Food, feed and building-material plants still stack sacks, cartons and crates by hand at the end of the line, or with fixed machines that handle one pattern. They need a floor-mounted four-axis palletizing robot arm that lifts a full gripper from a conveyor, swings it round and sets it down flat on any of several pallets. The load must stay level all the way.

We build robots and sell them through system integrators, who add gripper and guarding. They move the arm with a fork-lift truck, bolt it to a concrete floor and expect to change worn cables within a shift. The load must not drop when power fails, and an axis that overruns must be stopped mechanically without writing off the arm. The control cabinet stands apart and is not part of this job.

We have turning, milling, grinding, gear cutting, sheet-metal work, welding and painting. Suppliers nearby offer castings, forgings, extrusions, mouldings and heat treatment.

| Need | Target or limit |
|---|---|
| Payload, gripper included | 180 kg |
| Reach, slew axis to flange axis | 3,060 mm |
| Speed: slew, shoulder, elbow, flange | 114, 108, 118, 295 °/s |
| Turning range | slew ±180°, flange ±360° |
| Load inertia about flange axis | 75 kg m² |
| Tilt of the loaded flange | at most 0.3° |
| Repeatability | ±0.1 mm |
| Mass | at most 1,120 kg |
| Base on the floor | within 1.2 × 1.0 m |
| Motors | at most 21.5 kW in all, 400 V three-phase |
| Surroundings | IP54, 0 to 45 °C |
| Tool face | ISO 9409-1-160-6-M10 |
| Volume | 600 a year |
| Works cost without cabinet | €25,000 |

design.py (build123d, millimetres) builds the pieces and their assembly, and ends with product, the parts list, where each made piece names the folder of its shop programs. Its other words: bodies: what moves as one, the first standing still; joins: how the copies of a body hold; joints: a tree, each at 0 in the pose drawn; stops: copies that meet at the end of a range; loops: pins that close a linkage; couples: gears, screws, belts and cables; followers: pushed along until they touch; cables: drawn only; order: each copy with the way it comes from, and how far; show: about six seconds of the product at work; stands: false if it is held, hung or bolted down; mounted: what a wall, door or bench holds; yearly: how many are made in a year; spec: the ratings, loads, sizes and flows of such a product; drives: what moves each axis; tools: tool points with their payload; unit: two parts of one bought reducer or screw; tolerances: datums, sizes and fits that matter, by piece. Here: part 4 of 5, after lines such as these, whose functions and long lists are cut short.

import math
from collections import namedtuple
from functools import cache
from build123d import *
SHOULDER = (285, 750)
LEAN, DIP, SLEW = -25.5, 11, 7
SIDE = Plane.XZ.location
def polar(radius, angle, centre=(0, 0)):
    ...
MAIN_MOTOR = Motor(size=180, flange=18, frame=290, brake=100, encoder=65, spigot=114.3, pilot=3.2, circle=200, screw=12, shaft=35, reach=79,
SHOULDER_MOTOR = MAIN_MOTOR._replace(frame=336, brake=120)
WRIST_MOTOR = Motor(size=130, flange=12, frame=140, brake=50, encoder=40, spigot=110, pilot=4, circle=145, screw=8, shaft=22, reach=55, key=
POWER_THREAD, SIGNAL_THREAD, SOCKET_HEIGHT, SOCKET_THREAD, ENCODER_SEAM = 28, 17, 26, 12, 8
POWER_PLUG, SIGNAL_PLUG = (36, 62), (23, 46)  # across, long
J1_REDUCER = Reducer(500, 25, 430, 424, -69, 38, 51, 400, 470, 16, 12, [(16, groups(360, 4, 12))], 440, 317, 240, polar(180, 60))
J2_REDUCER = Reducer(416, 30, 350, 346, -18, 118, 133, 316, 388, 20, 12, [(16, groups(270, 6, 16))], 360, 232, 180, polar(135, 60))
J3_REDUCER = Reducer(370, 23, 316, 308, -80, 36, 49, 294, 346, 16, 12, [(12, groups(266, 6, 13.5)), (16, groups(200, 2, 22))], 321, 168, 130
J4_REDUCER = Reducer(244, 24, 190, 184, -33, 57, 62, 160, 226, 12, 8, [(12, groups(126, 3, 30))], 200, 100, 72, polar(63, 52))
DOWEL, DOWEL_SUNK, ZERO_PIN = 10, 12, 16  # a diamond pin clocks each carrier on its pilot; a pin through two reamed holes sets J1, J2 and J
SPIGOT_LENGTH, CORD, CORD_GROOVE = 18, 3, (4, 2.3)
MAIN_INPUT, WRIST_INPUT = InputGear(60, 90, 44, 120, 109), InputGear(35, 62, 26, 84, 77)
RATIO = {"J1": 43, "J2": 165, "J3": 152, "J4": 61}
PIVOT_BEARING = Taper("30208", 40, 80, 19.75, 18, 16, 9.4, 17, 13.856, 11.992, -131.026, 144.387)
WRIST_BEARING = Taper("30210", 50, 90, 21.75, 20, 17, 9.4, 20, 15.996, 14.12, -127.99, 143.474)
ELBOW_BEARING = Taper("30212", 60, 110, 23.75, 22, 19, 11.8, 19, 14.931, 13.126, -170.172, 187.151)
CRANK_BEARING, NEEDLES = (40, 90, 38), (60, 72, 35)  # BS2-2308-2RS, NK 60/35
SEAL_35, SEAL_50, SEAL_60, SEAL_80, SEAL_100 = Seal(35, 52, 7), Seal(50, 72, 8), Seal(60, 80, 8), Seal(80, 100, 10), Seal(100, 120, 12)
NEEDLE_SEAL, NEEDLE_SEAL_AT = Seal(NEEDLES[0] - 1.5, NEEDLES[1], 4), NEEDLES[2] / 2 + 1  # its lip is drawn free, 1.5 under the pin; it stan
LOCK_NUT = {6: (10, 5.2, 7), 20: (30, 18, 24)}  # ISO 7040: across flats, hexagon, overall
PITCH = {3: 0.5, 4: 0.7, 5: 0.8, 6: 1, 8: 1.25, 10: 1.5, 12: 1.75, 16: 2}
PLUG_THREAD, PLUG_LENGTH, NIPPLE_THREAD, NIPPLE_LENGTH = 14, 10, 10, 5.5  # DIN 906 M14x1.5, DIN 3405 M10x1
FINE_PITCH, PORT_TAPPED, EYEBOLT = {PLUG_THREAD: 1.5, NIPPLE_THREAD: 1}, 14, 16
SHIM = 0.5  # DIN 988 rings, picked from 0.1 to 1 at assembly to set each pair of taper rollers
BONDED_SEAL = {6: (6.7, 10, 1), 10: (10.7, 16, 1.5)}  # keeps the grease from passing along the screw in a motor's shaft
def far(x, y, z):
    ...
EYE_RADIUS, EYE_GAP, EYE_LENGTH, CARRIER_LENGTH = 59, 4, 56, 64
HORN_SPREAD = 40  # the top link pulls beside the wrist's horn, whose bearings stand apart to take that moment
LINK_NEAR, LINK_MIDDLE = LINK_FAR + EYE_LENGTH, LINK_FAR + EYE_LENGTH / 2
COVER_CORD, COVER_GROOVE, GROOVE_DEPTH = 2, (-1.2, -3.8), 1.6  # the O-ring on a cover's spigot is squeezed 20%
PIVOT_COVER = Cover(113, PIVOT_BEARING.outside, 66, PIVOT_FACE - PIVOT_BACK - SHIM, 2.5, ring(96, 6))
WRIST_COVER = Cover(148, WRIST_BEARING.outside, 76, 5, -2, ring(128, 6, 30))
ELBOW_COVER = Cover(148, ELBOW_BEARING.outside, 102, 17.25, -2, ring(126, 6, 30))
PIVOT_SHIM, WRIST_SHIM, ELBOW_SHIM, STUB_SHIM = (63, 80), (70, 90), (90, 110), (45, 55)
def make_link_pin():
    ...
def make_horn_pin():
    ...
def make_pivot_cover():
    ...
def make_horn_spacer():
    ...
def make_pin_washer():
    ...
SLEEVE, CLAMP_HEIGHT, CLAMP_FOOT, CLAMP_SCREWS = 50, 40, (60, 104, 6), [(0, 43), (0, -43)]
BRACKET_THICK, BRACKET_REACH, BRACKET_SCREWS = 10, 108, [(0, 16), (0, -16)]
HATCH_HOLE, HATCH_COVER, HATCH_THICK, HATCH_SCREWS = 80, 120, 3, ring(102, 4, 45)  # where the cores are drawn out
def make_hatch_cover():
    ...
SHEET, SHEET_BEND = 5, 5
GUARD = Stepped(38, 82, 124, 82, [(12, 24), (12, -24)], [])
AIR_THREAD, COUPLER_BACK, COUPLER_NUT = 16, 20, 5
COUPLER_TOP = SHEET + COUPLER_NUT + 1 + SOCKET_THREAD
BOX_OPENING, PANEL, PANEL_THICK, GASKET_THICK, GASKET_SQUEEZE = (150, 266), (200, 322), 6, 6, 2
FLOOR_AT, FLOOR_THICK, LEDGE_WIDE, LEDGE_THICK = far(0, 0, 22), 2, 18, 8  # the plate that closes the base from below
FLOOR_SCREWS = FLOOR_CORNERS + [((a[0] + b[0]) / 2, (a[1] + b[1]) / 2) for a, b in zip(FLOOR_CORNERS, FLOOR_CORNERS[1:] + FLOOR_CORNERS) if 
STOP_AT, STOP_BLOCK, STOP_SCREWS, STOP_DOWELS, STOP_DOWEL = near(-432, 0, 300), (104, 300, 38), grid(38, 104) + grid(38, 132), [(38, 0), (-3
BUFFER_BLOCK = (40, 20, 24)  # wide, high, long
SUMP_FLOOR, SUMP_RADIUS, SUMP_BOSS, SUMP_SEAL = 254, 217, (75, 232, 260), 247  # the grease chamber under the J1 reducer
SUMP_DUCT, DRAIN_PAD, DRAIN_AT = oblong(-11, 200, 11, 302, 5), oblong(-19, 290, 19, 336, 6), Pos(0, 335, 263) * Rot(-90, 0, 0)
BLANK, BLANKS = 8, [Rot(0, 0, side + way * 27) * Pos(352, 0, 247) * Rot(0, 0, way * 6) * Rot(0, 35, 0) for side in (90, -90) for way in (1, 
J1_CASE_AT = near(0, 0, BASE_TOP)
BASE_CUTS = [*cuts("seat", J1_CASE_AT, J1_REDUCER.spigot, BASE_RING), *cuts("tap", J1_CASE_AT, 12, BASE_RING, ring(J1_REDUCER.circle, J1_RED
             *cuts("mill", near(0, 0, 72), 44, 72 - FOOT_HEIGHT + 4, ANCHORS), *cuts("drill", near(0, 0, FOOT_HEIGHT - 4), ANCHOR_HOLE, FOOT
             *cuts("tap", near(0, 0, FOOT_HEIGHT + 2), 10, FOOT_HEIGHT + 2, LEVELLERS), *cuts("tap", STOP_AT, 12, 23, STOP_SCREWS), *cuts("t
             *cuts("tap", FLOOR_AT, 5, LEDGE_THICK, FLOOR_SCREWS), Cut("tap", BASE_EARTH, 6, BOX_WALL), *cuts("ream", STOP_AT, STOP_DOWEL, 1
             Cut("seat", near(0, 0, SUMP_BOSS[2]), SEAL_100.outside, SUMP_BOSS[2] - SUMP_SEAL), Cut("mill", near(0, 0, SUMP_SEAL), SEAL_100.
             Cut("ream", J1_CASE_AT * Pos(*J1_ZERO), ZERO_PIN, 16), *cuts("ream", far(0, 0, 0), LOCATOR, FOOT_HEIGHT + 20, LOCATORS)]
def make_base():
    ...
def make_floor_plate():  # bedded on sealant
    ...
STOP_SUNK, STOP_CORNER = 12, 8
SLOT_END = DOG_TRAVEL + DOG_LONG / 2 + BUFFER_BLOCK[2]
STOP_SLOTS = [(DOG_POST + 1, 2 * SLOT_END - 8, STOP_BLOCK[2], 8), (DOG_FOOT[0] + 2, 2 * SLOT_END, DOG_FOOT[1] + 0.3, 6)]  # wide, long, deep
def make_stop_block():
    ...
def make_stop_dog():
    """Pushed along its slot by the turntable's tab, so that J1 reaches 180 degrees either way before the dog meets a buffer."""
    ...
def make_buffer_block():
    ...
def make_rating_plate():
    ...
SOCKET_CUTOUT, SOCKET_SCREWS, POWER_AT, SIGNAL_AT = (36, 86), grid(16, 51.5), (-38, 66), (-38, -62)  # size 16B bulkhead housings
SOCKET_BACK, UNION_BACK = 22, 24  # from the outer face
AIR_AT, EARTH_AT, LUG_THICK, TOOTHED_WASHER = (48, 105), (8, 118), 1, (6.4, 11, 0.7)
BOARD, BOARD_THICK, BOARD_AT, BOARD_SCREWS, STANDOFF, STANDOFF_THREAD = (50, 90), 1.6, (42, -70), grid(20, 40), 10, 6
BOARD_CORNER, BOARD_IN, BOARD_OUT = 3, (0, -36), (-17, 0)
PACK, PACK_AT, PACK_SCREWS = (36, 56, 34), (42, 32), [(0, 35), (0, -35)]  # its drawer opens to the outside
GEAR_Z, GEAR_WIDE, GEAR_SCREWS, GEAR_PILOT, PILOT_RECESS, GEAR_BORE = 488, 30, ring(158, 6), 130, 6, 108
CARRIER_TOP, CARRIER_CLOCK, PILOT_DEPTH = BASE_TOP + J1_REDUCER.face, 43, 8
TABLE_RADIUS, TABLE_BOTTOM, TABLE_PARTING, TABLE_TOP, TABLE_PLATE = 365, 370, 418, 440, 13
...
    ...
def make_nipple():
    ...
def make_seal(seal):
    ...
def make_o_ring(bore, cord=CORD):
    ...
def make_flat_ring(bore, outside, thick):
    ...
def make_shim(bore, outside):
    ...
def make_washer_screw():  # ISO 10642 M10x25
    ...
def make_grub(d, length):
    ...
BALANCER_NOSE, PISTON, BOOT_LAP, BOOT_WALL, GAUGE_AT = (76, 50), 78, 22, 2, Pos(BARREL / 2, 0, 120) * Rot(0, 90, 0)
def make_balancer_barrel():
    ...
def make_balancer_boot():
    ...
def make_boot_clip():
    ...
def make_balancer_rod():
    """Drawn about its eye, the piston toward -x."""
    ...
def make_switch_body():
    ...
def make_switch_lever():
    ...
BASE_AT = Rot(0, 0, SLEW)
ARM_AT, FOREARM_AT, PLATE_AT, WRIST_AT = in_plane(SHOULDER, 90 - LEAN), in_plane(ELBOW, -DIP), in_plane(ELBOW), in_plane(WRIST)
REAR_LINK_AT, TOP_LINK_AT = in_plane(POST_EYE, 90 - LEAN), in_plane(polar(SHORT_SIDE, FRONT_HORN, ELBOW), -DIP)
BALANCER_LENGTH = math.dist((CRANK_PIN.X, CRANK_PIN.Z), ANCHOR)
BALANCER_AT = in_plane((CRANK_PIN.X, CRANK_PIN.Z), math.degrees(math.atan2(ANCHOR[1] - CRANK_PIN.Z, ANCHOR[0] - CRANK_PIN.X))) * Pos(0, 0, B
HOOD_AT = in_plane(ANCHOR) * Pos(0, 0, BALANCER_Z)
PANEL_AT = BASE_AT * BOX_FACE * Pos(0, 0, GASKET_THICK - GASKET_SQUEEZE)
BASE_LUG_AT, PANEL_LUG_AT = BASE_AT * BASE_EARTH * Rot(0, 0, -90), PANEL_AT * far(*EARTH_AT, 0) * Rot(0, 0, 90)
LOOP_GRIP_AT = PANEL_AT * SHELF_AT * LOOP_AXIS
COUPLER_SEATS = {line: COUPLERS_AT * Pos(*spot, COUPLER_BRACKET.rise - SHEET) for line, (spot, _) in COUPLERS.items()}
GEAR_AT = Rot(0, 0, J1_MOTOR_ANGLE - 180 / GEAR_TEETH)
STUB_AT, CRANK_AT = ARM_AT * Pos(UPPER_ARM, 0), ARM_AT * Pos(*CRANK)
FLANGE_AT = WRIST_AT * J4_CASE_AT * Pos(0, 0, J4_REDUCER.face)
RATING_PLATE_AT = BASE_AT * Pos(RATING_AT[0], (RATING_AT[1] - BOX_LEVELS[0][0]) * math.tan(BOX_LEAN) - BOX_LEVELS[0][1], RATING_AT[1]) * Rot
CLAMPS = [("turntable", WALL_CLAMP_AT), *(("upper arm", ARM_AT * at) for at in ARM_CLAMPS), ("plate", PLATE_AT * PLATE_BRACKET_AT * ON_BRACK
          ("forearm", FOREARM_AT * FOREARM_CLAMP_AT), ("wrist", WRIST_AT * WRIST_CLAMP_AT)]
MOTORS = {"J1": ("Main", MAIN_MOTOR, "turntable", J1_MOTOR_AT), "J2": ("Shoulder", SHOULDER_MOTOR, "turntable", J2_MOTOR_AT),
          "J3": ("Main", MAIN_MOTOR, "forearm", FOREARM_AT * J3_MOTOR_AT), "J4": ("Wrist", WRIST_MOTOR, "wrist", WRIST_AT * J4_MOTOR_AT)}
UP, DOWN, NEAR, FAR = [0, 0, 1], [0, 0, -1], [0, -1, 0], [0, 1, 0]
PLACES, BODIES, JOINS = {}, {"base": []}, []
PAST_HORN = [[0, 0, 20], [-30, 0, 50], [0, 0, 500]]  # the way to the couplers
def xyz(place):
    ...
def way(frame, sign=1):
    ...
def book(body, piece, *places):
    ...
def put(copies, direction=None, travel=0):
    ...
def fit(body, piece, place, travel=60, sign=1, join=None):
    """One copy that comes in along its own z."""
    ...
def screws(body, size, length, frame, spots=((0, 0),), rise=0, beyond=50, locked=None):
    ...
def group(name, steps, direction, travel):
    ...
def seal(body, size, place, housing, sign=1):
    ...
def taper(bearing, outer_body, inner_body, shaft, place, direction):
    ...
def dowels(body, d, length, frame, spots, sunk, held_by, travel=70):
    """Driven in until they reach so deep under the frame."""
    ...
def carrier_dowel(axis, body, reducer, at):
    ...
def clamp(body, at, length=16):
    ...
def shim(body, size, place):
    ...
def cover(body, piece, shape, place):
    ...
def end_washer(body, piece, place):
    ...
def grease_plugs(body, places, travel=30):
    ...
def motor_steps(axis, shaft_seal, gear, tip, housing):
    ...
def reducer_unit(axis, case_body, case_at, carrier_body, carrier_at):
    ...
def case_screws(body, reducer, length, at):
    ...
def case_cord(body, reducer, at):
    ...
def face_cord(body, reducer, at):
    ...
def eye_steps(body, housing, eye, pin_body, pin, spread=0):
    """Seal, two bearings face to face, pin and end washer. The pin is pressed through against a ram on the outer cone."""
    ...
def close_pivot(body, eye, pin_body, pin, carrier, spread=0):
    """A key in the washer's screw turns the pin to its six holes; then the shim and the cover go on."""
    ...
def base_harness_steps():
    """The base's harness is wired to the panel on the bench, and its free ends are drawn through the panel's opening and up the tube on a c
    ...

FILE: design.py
def base_steps():
    block, case_at = BASE_AT * STOP_AT, BASE_AT * J1_CASE_AT
    reducer = reducer_unit("J1", "base", case_at, "turntable", J1_CARRIER_AT) + book("J1 gear", "J1 reducer sun", GEAR_AT * J1_CASE_AT)
    bearing = book("turntable", "Gear bearing outer", Pos(0, 0, GEAR_BEARING_Z)) + book("J1 gear", "Gear bearing inner", Pos(0, 0, GEAR_BEARING_Z))
    JOINS.append([bearing[1], "Centre gear-1", "press"])
    buffers = book("base", "Buffer block", *(block * Rot(0, 0, a) * Pos(0, -SLOT_END, STOP_SLOTS[1][2] - BUFFER_BLOCK[1] / 2) * Rot(-90, 0, 0) for a in (0, 180)))
    stop = [put(book("base", "Stop block", block)), put(buffers, DOWN, 40)]
    JOINS.extend([buffer, "Stop block-1", "glue"] for buffer in buffers)
    reducer = [put(reducer), case_cord("base", J1_REDUCER, case_at), face_cord("turntable", J1_REDUCER, J1_CARRIER_AT), carrier_dowel("J1", "turntable", J1_REDUCER, J1_CARRIER_AT)]
    return [put(book("base", "Base", BASE_AT)), fit("base", "Floor plate", BASE_AT * FLOOR_AT, 40), screws("base", 5, 10, BASE_AT * FLOOR_AT, FLOOR_SCREWS, FLOOR_THICK),
            fit("base", "Rating plate", RATING_PLATE_AT, 20, join=("Base-1", "glue")), fit("stop dog", "Stop dog", block), *group("J1 stop", stop, UP, 130),
            dowels("base", STOP_DOWEL, 50, block, STOP_DOWELS, 17, "Base-1"), screws("base", 12, 45, block, STOP_SCREWS, STOP_BLOCK[2] - STOP_SUNK),
            seal("base", SEAL_100, BASE_AT * Pos(0, 0, SUMP_SEAL), "Base-1"), *grease_plugs("base", [BASE_AT * DRAIN_AT]), *(fit("base", "Set screw, thread lock", BASE_AT * at * Pos(0, 0, -0.5), 20) for at in BLANKS),
            *group("J1 reducer", reducer, UP, 100), case_screws("base", J1_REDUCER, 45, case_at),
            fit("J1 gear", "Centre gear", GEAR_AT * Pos(0, 0, GEAR_Z)), screws("J1 gear", 8, 30, GEAR_AT * Pos(0, 0, GEAR_Z), GEAR_SCREWS, GEAR_WIDE - 10), put(bearing, UP, 30)]


def turntable_steps():
    """The cable tube is pressed in on the bench, over a hollow anvil under the roof; the turntable is then lowered on two guide studs, which centre the tube for its seal.
    The stop tab goes on as it is changed: with the turntable in place. Its nuts are held under it from the side, and the bolts are screwed down into them."""
    table = [put(book("turntable", "Turntable", Location())),
             fit("turntable", f"O-ring {TUBE}", Pos(0, 0, ROOF_TOP - TUBE_CORD_SEAT[1] / 2), 20, join=("Turntable-1", "press")),
             fit("turntable", "Cable tube", Location(), 700, join=("Turntable-1", "press"))]
    nuts = book("turntable", f"Lock nut M{TAB_BOLT}", *(TAB_AT * Pos(*spot, TAB_THICK) for spot in TAB_BOLTS))
    return [*group("turntable", table, UP, 360), screws("turntable", 16, 80, Rot(0, 0, CARRIER_CLOCK), J1_REDUCER.taps[0][1], J1_SCREW_SEAT),
            put(book("turntable", "Stop tab", TAB_AT), [1, 0, 0], 130), put(nuts, [1, 0, 0], 100), screws("turntable", TAB_BOLT, 110, Pos(0, 0, TABLE_TOP - TAB_BOLT), TAB_BOLTS),
            *grease_plugs("turntable", [J1_PLUG, J2_PLUG]), *clamp("turntable", TABLE_CLAMP_AT)]


def upper_arm_steps():
    case_at, carrier_at, peg = ARM_AT * J2_CASE_AT, J2_CARRIER_AT, ARM_AT * PEG_AT
    reducer = [put(reducer_unit("J2", "upper arm", case_at, "turntable", carrier_at)), case_cord("upper arm", J2_REDUCER, case_at), face_cord("turntable", J2_REDUCER, carrier_at),
               carrier_dowel("J2", "turntable", J2_REDUCER, carrier_at)]
    buffer = [put(book("upper arm", "Stop peg", peg)), fit("upper arm", "Stop buffer", peg * Pos(0, 0, PEG_LENGTH - BUFFER[2]), 50, join=("Stop peg-1", "press"))]
    arm = [put(book("upper arm", "Upper arm", ARM_AT)), *group("J2 reducer", reducer, FAR, 60), case_screws("upper arm", J2_REDUCER, 50, case_at), *grease_plugs("upper arm", [ARM_AT * at for at in (*J2_PLUGS, HEAD_RIM[1])], 200),
           *group("J2 buffer", buffer, FAR, 130), *end_washer("upper arm", "Pin washer", ARM_AT * KEEPER_AT), *(step for at in ARM_HATCHES for step in hatch("upper arm", ARM_AT * at)),
           *(step for seat in CRUSH_SEATS for step in crush_stop(ARM_AT * seat))]
    return [*group("upper arm", arm, NEAR, 100), screws("turntable", 16, 55, SIDE * far(*SHOULDER, J2_SCREW_SEAT), J2_REDUCER.taps[0][1])]


def crush_stop(seat):
    """The blow only presses the caps home; retaining compound keeps the tube on them until then."""
    foot = fit("upper arm", "Crush cap", seat, 20)
    tube = fit("upper arm", "Crush tube", seat * Pos(0, 0, CAP_THICK), 20, join=(foot["put"][0], "glue"))
    return [foot, screws("upper arm", 8, 25, seat, rise=CAP_THICK + CAP_SPIGOT), tube, fit("upper arm", "Crush cap", seat * far(0, 0, CRUSH_OVERALL), 20, -1, (tube["put"][0], "glue"))]


def hatch(body, place):
    return [fit(body, "Hatch cover", place, 20), screws(body, 6, 12, place, HATCH_SCREWS, HATCH_THICK)]


def balancer_steps():
    barrel = BALANCER_AT * BARREL_SEAT
    bearing = book("barrel", "Crank bearing outer", BALANCER_AT) + book("upper arm", "Crank bearing inner", BALANCER_AT)
    eye, clip = BALANCER_AT * Pos(BALANCER_LENGTH, 0), barrel * Pos(0, 0, BARREL_LENGTH - BOOT_LAP / 2)
    unit = book("barrel", "Balancer barrel", barrel) + book("barrel", "Balancer boot", barrel) + book("rod", "Balancer rod", eye)
    JOINS.extend([[bearing[0], "Balancer yoke-1", "press"], [unit[1], unit[0], "press"]])
    needles = [fit("rod", "Needle seal", eye * far(0, 0, -NEEDLE_SEAL_AT), 70, -1, ("Balancer rod-1", "press")), fit("rod", "Needle bearing", eye * Pos(0, 0, -NEEDLES[2] / 2), 70, 1, ("Balancer rod-1", "press")),
               fit("rod", "Needle seal", eye * Pos(0, 0, NEEDLE_SEAL_AT), 70, 1, ("Balancer rod-1", "press"))]
    built = [put(book("barrel", "Balancer yoke", BALANCER_AT)), put(bearing, FAR, 50), fit("barrel", "Grease nipple", BALANCER_AT * CRANK_NIPPLE, 20), put(unit, way(barrel), 30),
             screws("barrel", 8, 30, barrel, BARREL_SCREWS, 16, 520), fit("barrel", "Balancer boot clip", clip, 400, join=(unit[1], "clamp")), *needles]
    swing_in = {"put": ["@balancer"], "turn": {"at": xyz(HOOD_AT), "axis": FAR, "angle": 11}, "from": [1, 0, 0], "travel": 900}
    return [{"group": "balancer", "steps": built}, swing_in, shim("upper arm", CRANK_SHIM, CRANK_AT * Pos(0, 0, CRANK_SHOULDER - SHIM)), fit("upper arm", "Crank pin", CRANK_AT, 160),
            screws("upper arm", 8, 20, CRANK_AT, CRANK_SCREWS, CRANK_FACE + 4),
            put(book("turntable", "Anchor bracket", HOOD_AT), [-1, 0, 0], 140), screws("turntable", 16, 45, HOOD_AT * HOOD_BOLTS, BRACKET_BOLTS, -18),
            fit("turntable", "Anchor pin", HOOD_AT * Pos(0, 0, -HOOD_HALF), 120, -1), screws("turntable", 8, 20, HOOD_AT, ANCHOR_SCREWS, HOOD_HALF - 9),
            fit("turntable", "Grease nipple", HOOD_AT * far(0, 0, -HOOD_HALF), 20)]


def forearm_steps():
    case_at, carrier_at = FOREARM_AT * J3_CASE_AT, ARM_AT * J3_CARRIER_AT
    reducer = [put(reducer_unit("J3", "forearm", case_at, "upper arm", carrier_at)), case_cord("forearm", J3_REDUCER, case_at), face_cord("upper arm", J3_REDUCER, carrier_at),
               carrier_dowel("J3", "upper arm", J3_REDUCER, carrier_at)]
    arm = [put(book("forearm", "Forearm", FOREARM_AT)), *group("J3 reducer", reducer, NEAR, 100), case_screws("forearm", J3_REDUCER, 50, case_at), *grease_plugs("forearm", [FOREARM_AT * at for at in J3_PLUGS]),
           fit("forearm", "Stop pad", FOREARM_AT * STOP_PAD_AT, 20, join=("Forearm-1", "glue")), *hatch("forearm", FOREARM_AT * FOREARM_HATCH)]
    return [*group("forearm", arm, FAR, 80), *(screws("upper arm", size, {12: 40, 16: 45}[size], STUB_AT, spots, J3_SCREW_SEAT[size]) for size, spots in J3_REDUCER.taps),
            fit("upper arm", "Elbow stub", STUB_AT), screws("upper arm", 10, 35, STUB_AT, STUB_SCREWS, STUB_SEAT + STUB_THICK)]


LINK_PINS = [("turntable", SIDE * POST_PIVOT), *(("plate", PLATE_AT * at) for at in PLATE_PIVOTS), ("top link", TOP_LINK_AT * TOP_PIVOTS[1])]


def wrist_steps():
    case_at, socket, housing = WRIST_AT * J4_CASE_AT, WRIST_AT * TOOL_SOCKET_AT, "Wrist housing-1"
    reducer = [put(reducer_unit("J4", "wrist", case_at, "flange", case_at)), case_cord("wrist", J4_REDUCER, case_at), face_cord("flange", J4_REDUCER, case_at),
               carrier_dowel("J4", "flange", J4_REDUCER, case_at)]
    wrist = [put(book("wrist", "Wrist housing", WRIST_AT)), *group("J4 reducer", reducer, DOWN, 60), case_screws("wrist", J4_REDUCER, 40, case_at),
             fit("flange", "Tool flange", FLANGE_AT), screws("flange", 12, 45, FLANGE_AT, J4_REDUCER.taps[0][1], FLANGE_SCREW_SEAT), *grease_plugs("wrist", [WRIST_AT * J4_PLUG]),
             *grease_plugs("flange", [FLANGE_AT * FLANGE_DRAIN]), *motor_steps("J4", SEAL_35, "J4 input gear", (35, -WRIST_INPUT.head), housing), fit("wrist", "Tool socket", socket, 20),
             screws("wrist", 5, 20, socket, TOOL_SOCKET_SCREWS, 10), *eye_steps("wrist", housing, WRIST_AT * WRIST_PIVOT, *LINK_PINS[3], HORN_SPREAD)]
    steps = [*group("wrist", wrist, [1, 0, 0], 260), fit("forearm", "Wrist shaft", WRIST_AT, 350, join=("Forearm-1", "press"))]
    ears = [WRIST_AT * at for at in EARS]
    for ear in ears:  # while both ears are open, so that the shaft's other end stands on the anvil
        steps += [fit("forearm", "Wrist spacer", ear * Pos(0, 0, NOSE_FACE - EAR_FACE)), seal("wrist", SEAL_60, ear * Pos(0, 0, EAR_INSIDE + EAR_LIP - EAR_FACE), housing),
                  taper(WRIST_BEARING, "wrist", "forearm", "Wrist shaft-1", ear * far(0, 0, -WRIST_SUNK), way(ear))]
    for ear in ears:
        steps += [shim("wrist", WRIST_SHIM, ear * Pos(0, 0, -WRIST_SUNK)), *cover("wrist", "Wrist cover", WRIST_COVER, ear)]
    return steps

def link_steps():
    """The plate goes on with only its seal and the limit switch, and each cone is then pressed on by its own ring. The post comes in on the rear link."""
    eyes, plate_carrier, between = [*(REAR_LINK_AT * at for at in REAR_PIVOTS), TOP_LINK_AT * TOP_PIVOTS[0]], PLATE_EYE - LINK_NEAR - EYE_GAP, STUB_SHOULDER + ELBOW_BEARING.total
    switch, (round_spot, diamond_spot) = PLATE_AT * SWITCH_AT, POST_DOWELS
    diamond = SIDE * POST_BOLTS * Pos(*diamond_spot, -POST_DOWEL) * Rot(0, 0, math.degrees(math.atan2(round_spot[1] - diamond_spot[1], round_spot[0] - diamond_spot[0])))
    top = [put(book("top link", "Top link", TOP_LINK_AT)), *eye_steps("top link", "Top link-1", eyes[2], *LINK_PINS[2])]
    plate = [put(book("plate", "Elbow plate", PLATE_AT)), seal("plate", SEAL_80, PLATE_AT * Pos(0, 0, ELBOW_LIP_Z), "Elbow plate-1"),
             put(book("plate", "Limit switch body", switch) + book("switch lever", "Limit switch lever", switch * Rot(0, 0, LEVER_REST)), FAR, 20),
             screws("plate", 4, 30, switch * SWITCH_FOOT, SWITCH_SCREWS, SWITCH_HIGH - SWITCH_SUNK, locked=True)]
    hub = [taper(ELBOW_BEARING, "plate", "upper arm", "Elbow stub-1", PLATE_AT * far(0, 0, between), NEAR), fit("plate", "Elbow spacer", PLATE_AT * Pos(0, 0, between), 100),
           shim("plate", ELBOW_SHIM, PLATE_AT * Pos(0, 0, between + ELBOW_SPACER - SHIM)), taper(ELBOW_BEARING, "plate", "upper arm", "Elbow stub-1", PLATE_AT * Pos(0, 0, between + ELBOW_SPACER), NEAR),
           shim("upper arm", STUB_SHIM, STUB_AT * Pos(0, 0, STUB_END - SHIM)), *end_washer("upper arm", "Elbow washer", STUB_AT * Pos(0, 0, STUB_END)), *cover("plate", "Elbow cover", ELBOW_COVER, PLATE_AT * Pos(0, 0, HUB_ENDS[1]))]
    rear = [put(book("rear link", "Rear link", REAR_LINK_AT)), *(step for eye, pin in zip(eyes[:2], LINK_PINS) for step in eye_steps("rear link", "Rear link-1", eye, *pin)),
            put(book("turntable", "Link post", SIDE), FAR, 40), *close_pivot("rear link", eyes[0], *LINK_PINS[0], CARRIER_LENGTH)]
    return [*group("top link", top, NEAR, 60), *close_pivot("wrist", WRIST_AT * WRIST_PIVOT, *LINK_PINS[3], CARRIER_LENGTH, HORN_SPREAD), *group("plate", plate, NEAR, 260), *hub,
            *close_pivot("top link", eyes[2], *LINK_PINS[2], plate_carrier), *group("rear link", rear, FAR, 40), dowels("turntable", DOWEL, POST_DOWEL, SIDE * POST_BOLTS, [round_spot], POST_DOWEL, "Turntable-1"),
            fit("turntable", "Diamond dowel", diamond, 70, join=("Turntable-1", "press")), screws("turntable", 12, 40, SIDE * POST_BOLTS, POST_SCREWS, -2), *close_pivot("rear link", eyes[1], *LINK_PINS[1], plate_carrier)]


def harness_steps():
    steps = [fit("turntable", "Harness guard", GUARD_AT, 30), screws("turntable", 6, 12, GUARD_AT, GUARD.screws, SHEET)]
    for body, at in (("plate", PLATE_AT * PLATE_BRACKET_AT), ("forearm", FOREARM_AT * FOREARM_BRACKET_AT)):
        steps += [fit(body, "Clamp bracket", at, 30), screws(body, 8, 25, at, BRACKET_SCREWS, BRACKET_THICK)]
    for k, (body, at) in enumerate(CLAMPS):
        steps += clamp(body, at, 20 if k >= len(CLAMPS) - 2 else 16)  # the last two stand on aluminium
    return steps + [{"put": book("turntable", "Power plug" if "power" in line else "Signal plug", seat * Pos(0, 0, COUPLER_TOP)), "path": PAST_HORN} for line, seat in COUPLER_SEATS.items() if line != "air"]


ORDER = [*base_steps(), *turntable_steps(), *base_harness_steps(), *upper_arm_steps(), *balancer_steps(), *forearm_steps(), *wrist_steps(), *link_steps(),
         *motor_steps("J1", SEAL_80, "Pinion", (45, PINION_HEAD), "Turntable-1"), *motor_steps("J2", SEAL_60, "J2 input gear", (50, -MAIN_INPUT.head), "Turntable-1"),
         *motor_steps("J3", SEAL_60, "J3 input gear", (50, -MAIN_INPUT.head), "Forearm-1"), *harness_steps()]

# ---------------------------------------------------------------- cables
Via = namedtuple("Via", "body at along", defaults=[None])


def vias(body, frame, *points):
    return [Via(body, (frame * Pos(*point)).position) for point in points]


def steered(body, frame, *points):
    """Points (place, direction)."""
    return [Via(body, (frame * Pos(*at)).position, (Plane(frame).from_local_coords(Vector(along)) - frame.position).normalized()) for at, along in points]


def held_in(body, at, sign=1):
    return [Via(body, (at * Pos(sign * x, 0, CLAMP_HEIGHT)).position, Plane(at).x_dir * sign) for x in (-32, 32)]


def through_clamp(index, sign=1):
    return held_in(*CLAMPS[index], sign)


def aimed(route):
    """Each point of a route, with the cable's direction there."""
    ways = [(b.at - a.at).normalized() for a, b in zip(route, route[1:])]
    return [via._replace(along=(before + after).normalized()) if via.along is None else via for via, before, after in zip(route, ways[:1] + ways, ways + ways[-1:])]


def beside(route, radius, angle):
    """A strand that runs beside a route, as a cable does in the sleeve."""
    across, strand = Vector(0, 0, 1), []
    for body, at, along in route:
        across = (across - along * along.dot(across)).normalized()
        u, v = polar(radius, angle)
        strand.append(Via(body, at + across * u + along.cross(across) * v, along))
    return strand


def cable(d, finish, route):
    return {"d": d, "finish": finish, "through": [[body, xyz(at), xyz(along)] for body, at, along in aimed(route)]}


def from_panel(spot, depth):
    return [Via("base", (PANEL_AT * Pos(*spot, -depth - run)).position, -Plane(PANEL_AT).z_dir) for run in (0, 50)]


# From the panel's clamp to the tube's grip the cables are free for 1600, in a loop that takes J1's twist at under 120 degrees a metre. It lies on the floor plate in a wear sleeve
BUNDLE, LOOP_SLEEVE = 18.5, 54  # the radius on which they lie in the sleeve
LOOP_Z = FLOOR_AT.position.Z + LOOP_SLEEVE / 2 + 0.5
ON_FLOOR = steered("base", BASE_AT, ((-170, 105, LOOP_Z + 12), (10, 16, -2)), ((-70, 262, LOOP_Z), (2, 3, 0)), ((105, 360, LOOP_Z), (1, 0, 0)), ((290, 180, LOOP_Z), (0, -1, 0)), ((120, 0, LOOP_Z + 12), (-10, 0, 1.5)))
INTO_TUBE = steered("base", BASE_AT, ((34, 0, 102), (-1, 0, 1)), ((0, 0, 184), UP))


def up_the_tube(angle):
    """Through both grips; without an angle, in their middle."""
    share, angle = angle is not None, angle or 0
    x, y = polar(share * WAY_RADIUS, angle)
    gripped = steered("base", LOOP_GRIP_AT, *(((*polar(share * LOOP_WAY_RADIUS, angle - SLEW), z), UP) for z in (-20, 20)))
    return gripped + beside(ON_FLOOR + INTO_TUBE, share * BUNDLE, angle - SLEW) + steered("turntable", Location(), ((x, y, GRIP_SEAT - 10), UP), ((x, y, ROOF_TOP + MOUTH_HIGH), UP))


def into_plug(axis, which):
    _, motor, body, at = MOTORS[axis]
    plug, size = at * socket_at(motor, which), POWER_PLUG if which == "power" else SIGNAL_PLUG
    return [Via(body, (plug * Pos(0, 0, size[1] - SOCKET_THREAD)).position, -Plane(plug).z_dir)]


def into_tool_socket(y):
    socket = WRIST_AT * TOOL_SOCKET_AT
    return [Via("wrist", (socket * Pos(TOOL_SOCKET[0] / 2, y, TOOL_SOCKET[2] / 2)).position, -Plane(socket).x_dir)]


ELBOW_BOW = [*steered("plate", SIDE, ((14, 2352, 287), (0, 6, -8)), ((8, 2451, 27), (-0.5, 2.6, -10))),  # 1400 long, as the forearm's lowest pose asks
             *steered("forearm", SIDE, ((-5, 2507, -210), (0, 0, -1)), ((11, 2425, -354), (2, -9, -4.5)), ((52, 2296, -352), (3, -8, 4.5)), ((86, 2173, -191), (-1, -6.5, 7.5)))]
TO_PLATE = [*through_clamp(0), *vias("turntable", SIDE, (170, 530, 416)), *vias("upper arm", SIDE, (270, 640, 427), (240, 905, 425)), *through_clamp(1), *through_clamp(2),
            *vias("upper arm", SIDE, (-122, 1668, 455)), *vias("plate", SIDE, (0, 1845, 560), (82, 1995, 425)), *through_clamp(3)]
TO_ELBOW = [*TO_PLATE, *ELBOW_BOW, *through_clamp(4, -1)]
TO_WRIST = [*vias("forearm", FOREARM_AT, (327, 85, -132)), *through_clamp(5), *vias("forearm", SIDE, (520, 1728, -140), (661, 1556, -150)), *vias("wrist", SIDE, (870, 1448, -185), (1040, 1490, -200)), *through_clamp(6)]
HARNESS = aimed(TO_ELBOW + TO_WRIST)
UNDER_BALANCER = held_in("turntable", TABLE_CLAMP_AT) + steered("turntable", Location(), ((WALL_HOLE[0] - 2, 26 - WALL_OUT, 514), (0, -10, 1)))
TO_WALL = steered("turntable", Location(), ((-58, -178, 770), (-1, -2, -20)), ((-76, -166, 600), (-1, -1, -10))) + UNDER_BALANCER
TO_SWITCH = [*steered("plate", PLATE_AT, ((238, 400, 330), DOWN), ((290, 352, 215), (5, -7, -7)), ((312, 285, 162), (0, -10, -3))),
             *steered("plate", PLATE_AT * SWITCH_AT, ((SWITCH_GLAND, 0, SWITCH_HIGH / 2), (-1, 0, 0)))]
POWER, SIGNAL, SOCKET_DEPTH = "black rubber", "#30343a rubber", SOCKET_BACK - PANEL_THICK


def from_socket(at, y):
    return from_panel((at[0], at[1] + y), SOCKET_DEPTH)


def earth_wire(y, lug, *between):
    start = Via("base", (PANEL_AT * Pos(POWER_AT[0] + 12, POWER_AT[1] + y, -SOCKET_DEPTH)).position, -Plane(PANEL_AT).z_dir)
    return cable(4, "#7fae2a plastic", [start, *vias("base", PANEL_AT, *between), Via("base", (lug * Pos(24, 0, 3.5)).position, -Plane(lug).x_dir)])


def coupled(line, d, finish, start, tube_angle, in_sleeve, end, count=None):
    """Two cables: from the panel to a coupler, and from its plug through the sleeve, where it lies at a radius and an angle."""
    plug = POWER_PLUG if "power" in line else SIGNAL_PLUG
    under, over = (-16, UNION_BACK) if line == "air" else (-COUPLER_BACK, COUPLER_TOP + plug[1] - SOCKET_THREAD)
    socket, plugged = steered("turntable", COUPLER_SEATS[line], ((0, 0, under), UP), ((0, 0, over), UP))
    strand = beside(TO_WALL + HARNESS[:count], *in_sleeve)
    span = strand[0].at - plugged.at
    crown = Via("turntable", plugged.at + span / 2 + Vector(UP) * span.length / 2, Vector(span.X, span.Y).normalized())
    return cable(d, finish, start + up_the_tube(tube_angle) + [socket]), cable(d, finish, [plugged, crown, *strand, *end])


CABLES = [
    cable(SLEEVE, "#c4c9d0 plastic", HARNESS),
    cable(SLEEVE - 4, "#c4c9d0 plastic", UNDER_BALANCER),
    cable(LOOP_SLEEVE, "black plastic", ON_FLOOR),  # the wear sleeve round the loop
    cable(14, POWER, from_socket(POWER_AT, 30) + up_the_tube(87) + vias("turntable", Location(), (90, 70, 660), (178, 200, 772)) + into_plug("J1", "power")),
    cable(8, SIGNAL, from_socket(SIGNAL_AT, 30) + up_the_tube(126) + vias("turntable", Location(), (10, 45, 700), (95, 100, 860), (135, 180, 960)) + into_plug("J1", "signal")),
    cable(14, POWER, from_socket(POWER_AT, 10) + up_the_tube(38) + vias("turntable", Location(), (24, 42, 760), (125, 112, 950), (240, 240, 985)) + into_plug("J2", "power")),
    cable(8, SIGNAL, from_socket(SIGNAL_AT, 18) + up_the_tube(0) + vias("turntable", Location(), (42, 32, 760), (150, 104, 905), (235, 380, 925), (275, 470, 925)) + into_plug("J2", "signal")),
    *coupled("J3 power", 14, POWER, from_socket(POWER_AT, -10), 322, (14, 0), vias("forearm", FOREARM_AT, (240, 130, -180), (235, 30, -290)) + into_plug("J3", "power"), len(TO_ELBOW)),
    *coupled("J3 signal", 8, SIGNAL, from_socket(SIGNAL_AT, 6), 283, (16, 65), vias("forearm", FOREARM_AT, (255, 130, -200), (200, 40, -450)) + into_plug("J3", "signal"), len(TO_ELBOW)),
    *coupled("J4 power", 11, POWER, from_socket(POWER_AT, -30), 250, (15, 120), vias("wrist", WRIST_AT, (275, 45, -215), (215, 105, -210), (178, 78, -150)) + into_plug("J4", "power")),
    *coupled("J4 signal", 8, SIGNAL, from_socket(SIGNAL_AT, -6), 217, (16, 180), vias("wrist", WRIST_AT, (290, 50, -200), (215, 150, -135)) + into_plug("J4", "signal")),
    *coupled("tool", 8, "grey rubber", from_socket(SIGNAL_AT, -18), 189, (16, 235), vias("wrist", WRIST_AT, (330, -70, -190), (420, -112, -118)) + into_tool_socket(-12)),
    *coupled("switch", MIDDLE_WAY, SIGNAL, from_socket(SIGNAL_AT, -30), None, (0, 0), TO_SWITCH, len(TO_PLATE)),
    *coupled("air", 10, "black plastic", from_panel(AIR_AT, UNION_BACK - PANEL_THICK) + vias("base", PANEL_AT, (12, 78, -125)), 157, (15, 295),
             vias("wrist", WRIST_AT, (340, -50, -190), (425, -90, -122)) + into_tool_socket(10)),
    earth_wire(20, PANEL_LUG_AT, (-12, 70, -40), (EARTH_AT[0], 62, -18)),
    earth_wire(-20, BASE_LUG_AT, (-14, 20, -90), (4, -10, -64), (0, 40, -28)),  # long enough to draw the panel out until the lug is reached
    *(cable(2, finish, vias("base", PANEL_AT, (PACK_AT[0] + x, PACK_AT[1] - PACK[1] / 2, -22), (PACK_AT[0] + x, -20, -30), (BOARD_AT[0] + x, BOARD_AT[1] - BOARD_IN[1], -STANDOFF - BOARD_THICK)))
      for x, finish in ((-1.25, "red plastic"), (1.25, "black plastic"))),
    cable(4, "black plastic", vias("base", PANEL_AT, (BOARD_AT[0] + BOARD_OUT[0], BOARD_AT[1], -STANDOFF - BOARD_THICK), (0, BOARD_AT[1], -42), (SIGNAL_AT[0] + 12, BOARD_AT[1], -SOCKET_DEPTH))),
]

# ---------------------------------------------------------------- the pieces
YELLOW, CHARCOAL, BLACK, STEEL, BLACKENED = "#f7bb10 paint", "#26272d paint", "black paint", "steel", "blackened steel"
DUCTILE, CAST_ALUMINIUM, ALUMINIUM, SHEET_ALUMINIUM = "ductile iron", "aluminium A356", "aluminium 6061-T6", "aluminium 5052-H32"
ALLOY, GEAR_STEEL, C45, MILD, STRUCTURAL = "alloy steel 42CrMo4", "case-hardening steel 16MnCr5", "steel C45", "mild steel S235", "structural steel S355"
MADE = {
    "Base": (DUCTILE, CHARCOAL), "Turntable": (DUCTILE, YELLOW), "Link post": (DUCTILE, YELLOW), "Upper arm": (DUCTILE, YELLOW), "Forearm": (CAST_ALUMINIUM, YELLOW), "Wrist housing": (CAST_ALUMINIUM, YELLOW),
    "Elbow plate": (CAST_ALUMINIUM, YELLOW), "Rear link": (CAST_ALUMINIUM, YELLOW), "Top link": (CAST_ALUMINIUM, YELLOW), "Anchor bracket": (DUCTILE, YELLOW), "Balancer yoke": (DUCTILE, YELLOW),
    "Centre gear": (GEAR_STEEL, STEEL), "Pinion": (GEAR_STEEL, STEEL), "Cable tube": (C45, STEEL), "Tube mouth": (ALUMINIUM, "aluminium"),
    "Link pin": (ALLOY, STEEL), "Pin washer": (C45, STEEL), "Pivot cover": (ALUMINIUM, YELLOW), "Elbow stub": (ALLOY, STEEL), "Elbow spacer": (C45, STEEL), "Elbow washer": (C45, STEEL), "Elbow cover": (ALUMINIUM, YELLOW),
    "Wrist shaft": (ALLOY, STEEL), "Wrist spacer": (C45, STEEL), "Wrist cover": (ALUMINIUM, YELLOW), "Tool flange": (C45, BLACKENED), "Crank pin": (ALLOY, BLACKENED), "Anchor pin": (GEAR_STEEL, STEEL),
    "Stop block": (C45, BLACKENED), "Stop dog": (ALLOY, BLACKENED), "Stop tab": (STRUCTURAL, YELLOW), "Stop peg": (STRUCTURAL, BLACKENED), "Stop pad": ("rubber NR", "black rubber"),
    "Hatch cover": (MILD, YELLOW), "Harness guard": (MILD, BLACK), "Clamp bracket": (MILD, BLACK), "Connector panel": (MILD, CHARCOAL), "Panel gasket": ("foam", "black rubber"),
    "Rating plate": (SHEET_ALUMINIUM, "aluminium"), "Battery board": ("FR4", "green plastic"), "Floor plate": (SHEET_ALUMINIUM, CHARCOAL), "Horn pin": (ALLOY, STEEL), "Horn spacer": (C45, STEEL),
    "Crush tube": (MILD, BLACKENED), "Crush cap": (C45, BLACKENED), "Loop shelf": (MILD, BLACK), "Coupler bracket": (MILD, BLACK),
}
SCREW_SIZES = {name: name.split()[1].rstrip(",") for name in sorted(PLACES) if name.startswith("Screw M")}
PAINTED_OVER = ["M6x16", "M8x40", "M8x45", "M8x60", "M10x35", "M12x40", "M12x50", "M16x45", "M16x55", "M16x80", "M20x110"]  # the arm gets its top coat after assembly
MOTOR_NAMES = {"Main": ("AC servo motor 180 frame, 5.5 kW, 35 N m, up to 3000 rpm, 400 V, with 24 V brake of 72 N m and absolute encoder", MAIN_MOTOR, (19000, 6500, 4000, 500)),
               "Shoulder": ("AC servo motor 180 frame, 7.5 kW, 48 N m, up to 3000 rpm, 400 V, with 24 V brake of 100 N m and absolute encoder", SHOULDER_MOTOR, (24500, 8500, 6000, 500)),
               "Wrist": ("AC servo motor 130 frame, 3 kW, 14.3 N m, up to 3000 rpm, 400 V, with 24 V brake of 20 N m and absolute encoder", WRIST_MOTOR, (6800, 2300, 1600, 300))}
REDUCER_NAMES = {"J1": (f"hollow cycloidal reducer, RV-C type, 4900 N m, ratio {RATIO['J1']}, with main bearings", J1_REDUCER, (28000, 100000)),
                 "J2": (f"cycloidal reducer, RV-N type, 7000 N m, ratio {RATIO['J2']}, with main bearings for 15000 N m and 46 kN", J2_REDUCER, (36000, 57000)),
                 "J3": (f"cycloidal reducer, RV-E type, 4400 N m, ratio {RATIO['J3']}, with main bearings", J3_REDUCER, (18000, 38000)),
                 "J4": (f"cycloidal reducer, RV-E type, 1080 N m, ratio {RATIO['J4']}, with main bearings", J4_REDUCER, (6500, 9200))}


def thread(male, d, pitch, at, length):
    return {"male": male, "d": d, "pitch": pitch, "from": xyz(at), "to": xyz(at * Pos(0, 0, -length))}


def tapped(features):
    return [thread(False, d, PITCH[d], at, depth) for _, at, d, depth in features]


def bought(name, finish, material, grams, threads=()):
    return {"bought": name, "finish": finish, "material": material, "grams": grams, **({"threads": list(threads)} if threads else {})}


def motor_pieces(size):
    name, motor, grams = MOTOR_NAMES[size]
    return {f"{size} motor stator": bought(name, BLACK, "aluminium", grams[0], [thread(True, POWER_THREAD, 1.5, socket_at(motor, "power"), SOCKET_THREAD)]),
            f"{size} motor rotor": bought(name, STEEL, "steel", grams[1], tapped(rotor_tap(motor))), f"{size} motor brake": bought(name, BLACK, "steel", grams[2]),
            f"{size} motor encoder": bought(name, BLACK, "aluminium", grams[3], [thread(True, SIGNAL_THREAD, 1, socket_at(motor, "signal"), SOCKET_THREAD)])}


def reducer_pieces(axis, finish, third, grams, threads=()):
    name, reducer, (case, carrier) = REDUCER_NAMES[axis]
    return {f"{axis} reducer case": bought(name, finish, "steel", case), f"{axis} reducer carrier": bought(name, BLACKENED, "steel", carrier, tapped(carrier_taps(reducer))), f"{axis} {third}": bought(name, STEEL, "steel", grams, threads)}


def taper_pieces(b, cup, cone):
    name = f"taper roller bearing {b.name}, {b.bore} x {b.outside} x {b.total}"
    return {f"Bearing {b.name} cup": bought(name, STEEL, "bearing steel", cup), f"Bearing {b.name} cone": bought(name, STEEL, "bearing steel", cone)}


def coupler_pieces(kind, poles, across, pitch, grams):
    return {f"{kind} coupler": bought(f"keyed circular bulkhead socket M{across}, {poles}", "nickel", "zinc", grams[0], [thread(True, across, pitch, Pos(0, 0, COUPLER_TOP), COUPLER_TOP)]),
            f"{kind} coupler nut": bought(f"panel nut M{across}x{pitch}", "nickel", "brass", grams[1], [thread(False, across, pitch, Pos(0, 0, COUPLER_NUT), COUPLER_NUT)])}


LIMIT_SWITCH = "safety limit switch with sprung roller lever 65, two positive-opening contacts, 24 V, IP67, fixing holes 20 apart"
# The balancer is pinned in empty and then charged. Of the 9400 N m that arm and payload put on J2, it leaves the drive 6100 at most (6300 with gas at 0 C).
# Its own push tilts the J2 reducer with 5650 N m; with gas at 45 C, J1's peak torque and top speed, the main bearings carry 14700 N m and 41 kN.
# The J2 brake holds 16500 N m, with or without gas
BALANCER = "nitrogen gas spring balancer with filling valve, pressure gauge and rod boot, pushing, barrel 104, rod 45, stroke 120, 28 kN rising to 34 kN"
PIECES = {
    **{name: {"folder": name.lower().replace(" ", "_"), "material": material, "finish": finish} for name, (material, finish) in MADE.items()},
    **{name: {"bought": f"ISO4762 {size}", **({"finish": YELLOW, "material": "steel"} if size in PAINTED_OVER else {})} for name, size in SCREW_SIZES.items()},
    "Washer screw, thread lock": {"bought": "ISO10642 M10x25"}, "Set screw, thread lock": {"bought": f"ISO4026 M{BLANK}x{BLANK}"}, **{f"Lock nut M{size}": {"bought": f"ISO7040 M{size}"} for size in LOCK_NUT},
    **{f"O-ring {bore}": {"bought": f"ORING {bore}x{CORD}"} for bore in (TUBE, *(d for _, reducer, _ in REDUCER_NAMES.values() for d in (reducer.case_ring, reducer.face_ring)))},
    **{name: {"bought": "ISO2338 " + name.split()[1]} for name in sorted(PLACES) if name.startswith("Dowel")},
    **{f"O-ring {bore}": {"bought": f"ORING {bore}x{COVER_CORD}"} for bore in (shape.bore - 2 * COVER_CORD for shape in (PIVOT_COVER, WRIST_COVER, ELBOW_COVER))},
    **{f"Shim {d}": bought(f"shim ring {d} x {outside} x {SHIM}, steel, DIN 988", STEEL, "steel", round((outside ** 2 - d ** 2) / 325)) for d, outside in (PIVOT_SHIM, WRIST_SHIM, ELBOW_SHIM, STUB_SHIM, CRANK_SHIM)},
    **{f"Bonded seal {size}": bought(f"bonded seal M{size}, {d} x {outside} x {thick}, nitrile, 400 bar", "zinc steel", "steel", round((outside ** 2 - d ** 2) * thick / 220, 1)) for size, (d, outside, thick) in BONDED_SEAL.items()},
    **{f"Shaft seal {s.shaft}": bought(f"rotary shaft seal {s.shaft} x {s.outside} x {s.wide}, type A, fkm", "black rubber", "rubber FKM", round(0.45 * s.shaft)) for s in (SEAL_35, SEAL_50, SEAL_60, SEAL_80, SEAL_100)},
    **motor_pieces("Main"), **motor_pieces("Shoulder"), **motor_pieces("Wrist"),
    **reducer_pieces("J1", CHARCOAL, "reducer sun", 9000, tapped(SUN_TAPS)), **reducer_pieces("J2", YELLOW, "input gear", 1600), **reducer_pieces("J3", YELLOW, "input gear", 1600), **reducer_pieces("J4", YELLOW, "input gear", 300),
    **taper_pieces(PIVOT_BEARING, 139, 281), **taper_pieces(WRIST_BEARING, 178, 362), **taper_pieces(ELBOW_BEARING, 290, 590),
    **{f"Gear bearing {half}": bought("deep groove ball bearing 61824, 120 x 150 x 16", STEEL, "bearing steel", 260) for half in ("outer", "inner")},
    **{f"Crank bearing {half}": bought("sealed spherical roller bearing BS2-2308-2RS, 40 x 90 x 38, with grease groove and holes", STEEL, "bearing steel", 550) for half in ("outer", "inner")},
    "Needle bearing": bought("needle roller bearing NK 60/35, 60 x 72 x 35, with grease hole", STEEL, "bearing steel", 260), "Needle seal": bought("sealing ring G 60 x 72 x 4, nitrile", "black rubber", "rubber NBR", 6),
    "Diamond pin": bought("diamond locating pin, hardened, shank 10 m6 x 12, head 9.9 x 12", STEEL, "steel", 11),
    "Diamond dowel": bought("diamond locating pin, hardened, shank 10 p6 x 16, head 9.98 x 24", STEEL, "steel", 18),
    "Grease nipple": bought("flush grease nipple DIN3405 A M10x1, steel", "zinc steel", "steel", 4, [thread(True, NIPPLE_THREAD, FINE_PITCH[NIPPLE_THREAD], Location(), NIPPLE_LENGTH)]),
    "Balancer barrel": bought(BALANCER, BLACK, "steel", 12500), "Balancer rod": bought(BALANCER, "chrome", "steel", 7200),
    "Balancer boot": bought(BALANCER, "black rubber", "rubber NBR", 70), "Balancer boot clip": bought("worm-drive hose clip DIN3017 90-110 x 12, stainless", "stainless steel", "stainless steel 304", 45),
    **{f"Key {m.key[0]}": bought(f"parallel key DIN6885 A {m.key[0]} x {m.key[1]} x {m.key[2]}, steel C45", STEEL, C45, grams) for m, grams in ((MAIN_MOTOR, 30), (WRIST_MOTOR, 9))},
    "Grease plug": bought("taper screw plug DIN906 M14x1.5, steel, hexagon socket 7", "zinc steel", "steel", 10, [thread(True, PLUG_THREAD, FINE_PITCH[PLUG_THREAD], Location(), PLUG_LENGTH)]),
    "Power plug": bought("keyed circular power plug, 4 + 2 poles, 630 V 70 A peak", "black plastic", "zinc", 150, [thread(False, POWER_THREAD, 1.5, Location(), SOCKET_THREAD)]),
    "Signal plug": bought("keyed circular signal plug M17, 12 poles", "black plastic", "zinc", 50, [thread(False, SIGNAL_THREAD, 1, Location(), SOCKET_THREAD)]),
    **coupler_pieces("Power", "4 + 2 poles, 630 V 70 A peak", POWER_THREAD, 1.5, (90, 12)), **coupler_pieces("Signal", "12 poles", SIGNAL_THREAD, 1, (30, 6)),
    "Cable grip": bought("split multi-cable grommet 94 x 24, eleven holes", "black rubber", "rubber NBR", 170), "Loop grip": bought("split multi-cable clamp insert 71 x 30, eleven holes", "black rubber", "rubber NBR", 130),
    "Loop clamp half": bought("half of a pipe clamp DIN3015-1, group 7, for 70, aluminium", "aluminium", "aluminium", 290),
    "Limit switch body": bought(LIMIT_SWITCH, "black plastic", "zinc", 190), "Limit switch lever": bought(LIMIT_SWITCH, "zinc steel", "steel", 55),
    "Stop buffer": bought("polyurethane buffer sleeve 76 x 63 x 60, 90 Shore A", "black rubber", "rubber", 100), "Buffer block": bought("polyurethane buffer block 40 x 20 x 24, 90 Shore A", "black rubber", "rubber", 23),
    "Harness clamp": bought("dress pack holder with strain relief, for a sleeve of 50 mm, steel bushes in its foot", "black plastic", "PA6-GF30", 320),
    "Power socket": bought("heavy-duty bulkhead connector 16B, keyed, 12 x 40 A (70 A peak) + 8 x 16 A + earth, 690 V, IP65, with strain relief frame", "grey paint", "aluminium", 380),
    "Signal socket": bought("heavy-duty bulkhead connector 16B, keyed, 72 x 10 A + earth, IP65, with strain relief frame", "grey paint", "aluminium", 320),
    "Air union": bought("push-in bulkhead union for 10 mm hose, M16x1, 10 bar", "nickel", "brass", 45, [thread(True, AIR_THREAD, 1, Location(), UNION_BACK)]),
    "Air union nut": bought("panel nut M16x1", "nickel", "brass", 9, [thread(False, AIR_THREAD, 1, Pos(0, 0, 6), 6)]),
    "Earth lug": bought("tinned crimp lug for an earth wire of 6 mm2, eye 6.6", "tin", "copper", 4),
    "Toothed washer": bought("serrated lock washer DIN6798 A 6.4, 11 x 0.7", "zinc steel", "steel", 0.4),
    "Panel spacer": bought("round spacer M6 x 4, bore 6.6, outside 10, steel", "zinc steel", "steel", 1.4),
    "Standoff": bought("male-female hexagon standoff M3 x 10 + 6, 5.5 across flats, brass", "brass", "brass", 2.23,
                       [thread(True, 3, 0.5, Pos(0, 0, -0.75), STANDOFF_THREAD - 0.75), thread(False, 3, 0.5, Pos(0, 0, STANDOFF), STANDOFF_THREAD)]),
    "Battery pack": bought("encoder backup battery, lithium cell ER26500, 3.6 V 8.5 Ah, in a panel holder with a sealed drawer, IP65, lead and plug", "black plastic", "PA6-GF30", 90),
    "Tool socket": bought("tool outlet box: M12 socket, 12 poles, 24 V 2 A, and 10 mm air coupling", "black plastic", "PA6-GF30", 140),
}


GENERAL, POSITION, LONG_POSITION = "ISO 2768-mK", 0.1, 0.2  # the centre distances of arms and links, 0.1 each way, keep the tool level within 0.1 degree
LONG = ("Upper arm", "Forearm", "Rear link", "Top link")
# An input gear has no bearing of its own, so its reducer's seat is the datum for the motor's; 0.1 off centre takes 0.07 of the gears' backlash
DATUM_SEATS = {"Turntable": J1_REDUCER.carrier, "Forearm": J3_REDUCER.spigot, "Wrist housing": J4_REDUCER.spigot}
HATCHES, HATCH_PLACE = {"Upper arm": ARM_HATCHES, "Forearm": [FOREARM_HATCH]}, 0.5  # their faces carry only a cover

BORED = {"Base": BASE_CUTS, "Turntable": TURNTABLE_CUTS, "Upper arm": ARM_CUTS, "Forearm": FOREARM_CUTS, "Wrist housing": WRIST_CUTS, "Elbow plate": PLATE_CUTS, "Rear link": REAR_CUTS, "Top link": TOP_CUTS}


def bores_held(features, datums=None, zone=POSITION, seat=None, hatches=()):
    """Size and place of each seat and each reamed hole; the seat of the given diameter, or else the first, and its face are the datums, unless others are given."""
    bores = sorted((cut for cut in features if cut.kind in ("seat", "ream")), key=lambda cut: cut.d != seat)
    held = [{"at": xyz(at * Pos(0, 0, -depth / 2)), "d": d, "size": "H7", "position": zone} for _, at, d, depth in bores]
    held += [{"at": xyz(at * Pos((HATCH_HOLE + HATCH_COVER) / 4, 0)), "place": HATCH_PLACE} for at in hatches]
    if not datums:
        _, first, across, deep = bores[0]
        datums = [first * Pos(across / 2 + 3, 0), first * Pos(across / 2, 0, -deep / 2)]
        del held[0]["position"]
    return {"general": GENERAL, "datums": [xyz(at) for at in datums], "features": held}


def sizes_held(*rounds):
    """Of a turned piece. Rounds: height, diameter and size."""
    return {"general": GENERAL, "features": [{"at": [0, 0, z], "d": d, "size": size} for z, d, size in rounds]}


def hinge(name, on, moves, frame, axis, travel=None, **more):
    return {"name": name, "type": "hinge", "on": on, "moves": moves, "at": xyz(frame), "axis": axis, **({"range": travel} if travel else {}), **more}


def drive(axis, stator, rotor, rated, peak, speed):
    return {"joint": axis, "by": [stator, rotor], "rated": rated, "peak": peak, "speed": speed, "brake": True}


if __name__ == "__main__":
    assembly = Compound(children=[
        *[at * piece for piece in [make_base()] for at in PLACES["Base"]],  # Base
        *[at * piece for piece in [make_floor_plate()] for at in PLACES["Floor plate"]],  # Floor plate
        *[at * piece for piece in [make_reducer_case(J1_REDUCER)] for at in PLACES["J1 reducer case"]],  # J1 reducer case
        *[at * piece for piece in [make_reducer_carrier(J1_REDUCER, J1_BORES)] for at in PLACES["J1 reducer carrier"]],  # J1 reducer carrier
        *[at * piece for piece in [make_reducer_sun()] for at in PLACES["J1 reducer sun"]],  # J1 reducer sun
        *[at * piece for piece in [make_gear_bearing(False)] for at in PLACES["Gear bearing outer"]],  # Gear bearing outer
        *[at * piece for piece in [make_gear_bearing(True)] for at in PLACES["Gear bearing inner"]],  # Gear bearing inner
        *[at * piece for piece in [make_rating_plate()] for at in PLACES["Rating plate"]],  # Rating plate
        *[at * piece for piece in [make_stop_dog()] for at in PLACES["Stop dog"]],  # Stop dog
        *[at * piece for piece in [make_stop_block()] for at in PLACES["Stop block"]],  # Stop block
        *[at * piece for piece in [make_buffer_block()] for at in PLACES["Buffer block"]],  # Buffer block
        *[at * piece for piece in [make_dowel(16, 50)] for at in PLACES["Dowel 16x50"]],  # Dowel 16x50
        *[at * piece for piece in [make_diamond_pin(DOWEL_SUNK, 2 * DOWEL_SUNK, 0.1)] for at in PLACES["Diamond pin"]],  # Diamond pin
        *[at * piece for piece in [make_diamond_pin(POST_DOWEL - POST_FOOT, POST_DOWEL, 0.02, press=0.02)] for at in PLACES["Diamond dowel"]],  # Diamond dowel
        *[at * piece for piece in [make_dowel(10, 40)] for at in PLACES["Dowel 10x40"]],  # Dowel 10x40
        *[at * piece for piece in [make_seal(SEAL_100)] for at in PLACES["Shaft seal 100"]],  # Shaft seal 100
        *[at * piece for piece in [make_o_ring(440)] for at in PLACES["O-ring 440"]],  # O-ring 440
        *[at * piece for piece in [make_o_ring(317)] for at in PLACES["O-ring 317"]],  # O-ring 317
        *[at * piece for piece in [make_centre_gear()] for at in PLACES["Centre gear"]],  # Centre gear
        *[at * piece for piece in [make_turntable()] for at in PLACES["Turntable"]],  # Turntable
        *[at * piece for piece in [make_stop_tab()] for at in PLACES["Stop tab"]],  # Stop tab
        *[at * piece for piece in [make_cable_tube()] for at in PLACES["Cable tube"]],  # Cable tube
        *[at * piece for piece in [make_o_ring(100)] for at in PLACES["O-ring 100"]],  # O-ring 100
        *[at * piece for piece in [make_cable_grip()] for at in PLACES["Cable grip"]],  # Cable grip
        *[at * piece for piece in [make_tube_mouth()] for at in PLACES["Tube mouth"]],  # Tube mouth
        *[at * piece for piece in [make_grub(PLUG_THREAD, PLUG_LENGTH)] for at in PLACES["Grease plug"]],  # Grease plug
        *[at * piece for piece in [make_link_post()] for at in PLACES["Link post"]],  # Link post
        *[at * piece for piece in [make_reducer_case(J2_REDUCER, J2_GUARD)] for at in PLACES["J2 reducer case"]],  # J2 reducer case
        *[at * piece for piece in [make_reducer_carrier(J2_REDUCER, J2_BORES)] for at in PLACES["J2 reducer carrier"]],  # J2 reducer carrier
        *[at * piece for piece in [make_o_ring(360)] for at in PLACES["O-ring 360"]],  # O-ring 360
        *[at * piece for piece in [make_o_ring(232)] for at in PLACES["O-ring 232"]],  # O-ring 232
        *[at * piece for piece in [make_stop_peg()] for at in PLACES["Stop peg"]],  # Stop peg
        *[at * piece for piece in [make_stop_buffer()] for at in PLACES["Stop buffer"]],  # Stop buffer
        *[at * piece for piece in [make_upper_arm()] for at in PLACES["Upper arm"]],  # Upper arm
        *[at * piece for piece in [make_hatch_cover()] for at in PLACES["Hatch cover"]],  # Hatch cover
        *[at * piece for piece in [make_crank_bearing(False)] for at in PLACES["Crank bearing outer"]],  # Crank bearing outer
        *[at * piece for piece in [make_crank_bearing(True)] for at in PLACES["Crank bearing inner"]],  # Crank bearing inner
        *[at * piece for piece in [make_balancer_barrel()] for at in PLACES["Balancer barrel"]],  # Balancer barrel
        *[at * piece for piece in [make_balancer_rod()] for at in PLACES["Balancer rod"]],  # Balancer rod
        *[at * piece for piece in [make_balancer_boot()] for at in PLACES["Balancer boot"]],  # Balancer boot
        *[at * piece for piece in [make_boot_clip()] for at in PLACES["Balancer boot clip"]],  # Balancer boot clip
        *[at * piece for piece in [make_flat_ring(*NEEDLES)] for at in PLACES["Needle bearing"]],  # Needle bearing
        *[at * piece for piece in [make_seal(NEEDLE_SEAL)] for at in PLACES["Needle seal"]],  # Needle seal
        *[at * piece for piece in [make_nipple()] for at in PLACES["Grease nipple"]],  # Grease nipple
        *[at * piece for piece in [make_shim(*CRANK_SHIM)] for at in PLACES["Shim 40"]],  # Shim 40
        *[at * piece for piece in [make_balancer_yoke()] for at in PLACES["Balancer yoke"]],  # Balancer yoke
        *[at * piece for piece in [make_crank_pin()] for at in PLACES["Crank pin"]],  # Crank pin
        *[at * piece for piece in [make_anchor_bracket()] for at in PLACES["Anchor bracket"]],  # Anchor bracket
        *[at * piece for piece in [make_anchor_pin()] for at in PLACES["Anchor pin"]],  # Anchor pin
        *[at * piece for piece in [make_reducer_case(J3_REDUCER)] for at in PLACES["J3 reducer case"]],  # J3 reducer case
        *[at * piece for piece in [make_reducer_carrier(J3_REDUCER, J3_BORES)] for at in PLACES["J3 reducer carrier"]],  # J3 reducer carrier
        *[at * piece for piece in [make_o_ring(321)] for at in PLACES["O-ring 321"]],  # O-ring 321
        *[at * piece for piece in [make_o_ring(168)] for at in PLACES["O-ring 168"]],  # O-ring 168
        *[at * piece for piece in [make_forearm()] for at in PLACES["Forearm"]],  # Forearm
        *[at * piece for piece in [make_stop_pad()] for at in PLACES["Stop pad"]],  # Stop pad
        *[at * piece for piece in [make_crush_tube()] for at in PLACES["Crush tube"]],  # Crush tube
        *[at * piece for piece in [make_crush_cap()] for at in PLACES["Crush cap"]],  # Crush cap
        *[at * piece for piece in [make_switch_body()] for at in PLACES["Limit switch body"]],  # Limit switch body
        *[at * piece for piece in [make_switch_lever()] for at in PLACES["Limit switch lever"]],  # Limit switch lever
        *[at * piece for piece in [make_elbow_stub()] for at in PLACES["Elbow stub"]],  # Elbow stub
        *[at * piece for piece in [make_reducer_case(J4_REDUCER)] for at in PLACES["J4 reducer case"]],  # J4 reducer case
        *[at * piece for piece in [make_reducer_carrier(J4_REDUCER, J4_BORES)] for at in PLACES["J4 reducer carrier"]],  # J4 reducer carrier
        *[at * piece for piece in [make_o_ring(200)] for at in PLACES["O-ring 200"]],  # O-ring 200
        *[at * piece for piece in [make_wrist_housing()] for at in PLACES["Wrist housing"]],  # Wrist housing
        *[at * piece for piece in [make_seal(SEAL_50)] for at in PLACES["Shaft seal 50"]],  # Shaft seal 50
        *[at * piece for piece in [make_taper_outer(PIVOT_BEARING)] for at in PLACES["Bearing 30208 cup"]],  # Bearing 30208 cup
        *[at * piece for piece in [make_taper_inner(PIVOT_BEARING)] for at in PLACES["Bearing 30208 cone"]],  # Bearing 30208 cone
        *[at * piece for piece in [make_link_pin()] for at in PLACES["Link pin"]],  # Link pin
        *[at * piece for piece in [make_horn_pin()] for at in PLACES["Horn pin"]],  # Horn pin
        *[at * piece for piece in [make_horn_spacer()] for at in PLACES["Horn spacer"]],  # Horn spacer
        *[at * piece for piece in [make_pin_washer()] for at in PLACES["Pin washer"]],  # Pin washer
        *[at * piece for piece in [make_washer_screw()] for at in PLACES["Washer screw, thread lock"]],  # Washer screw, thread lock
        *[at * piece for piece in [make_shim(*PIVOT_SHIM)] for at in PLACES["Shim 63"]],  # Shim 63
        *[at * piece for piece in [make_o_ring(76, COVER_CORD)] for at in PLACES["O-ring 76"]],  # O-ring 76
        *[at * piece for piece in [make_pivot_cover()] for at in PLACES["Pivot cover"]],  # Pivot cover
        *[at * piece for piece in [make_tool_flange()] for at in PLACES["Tool flange"]],  # Tool flange
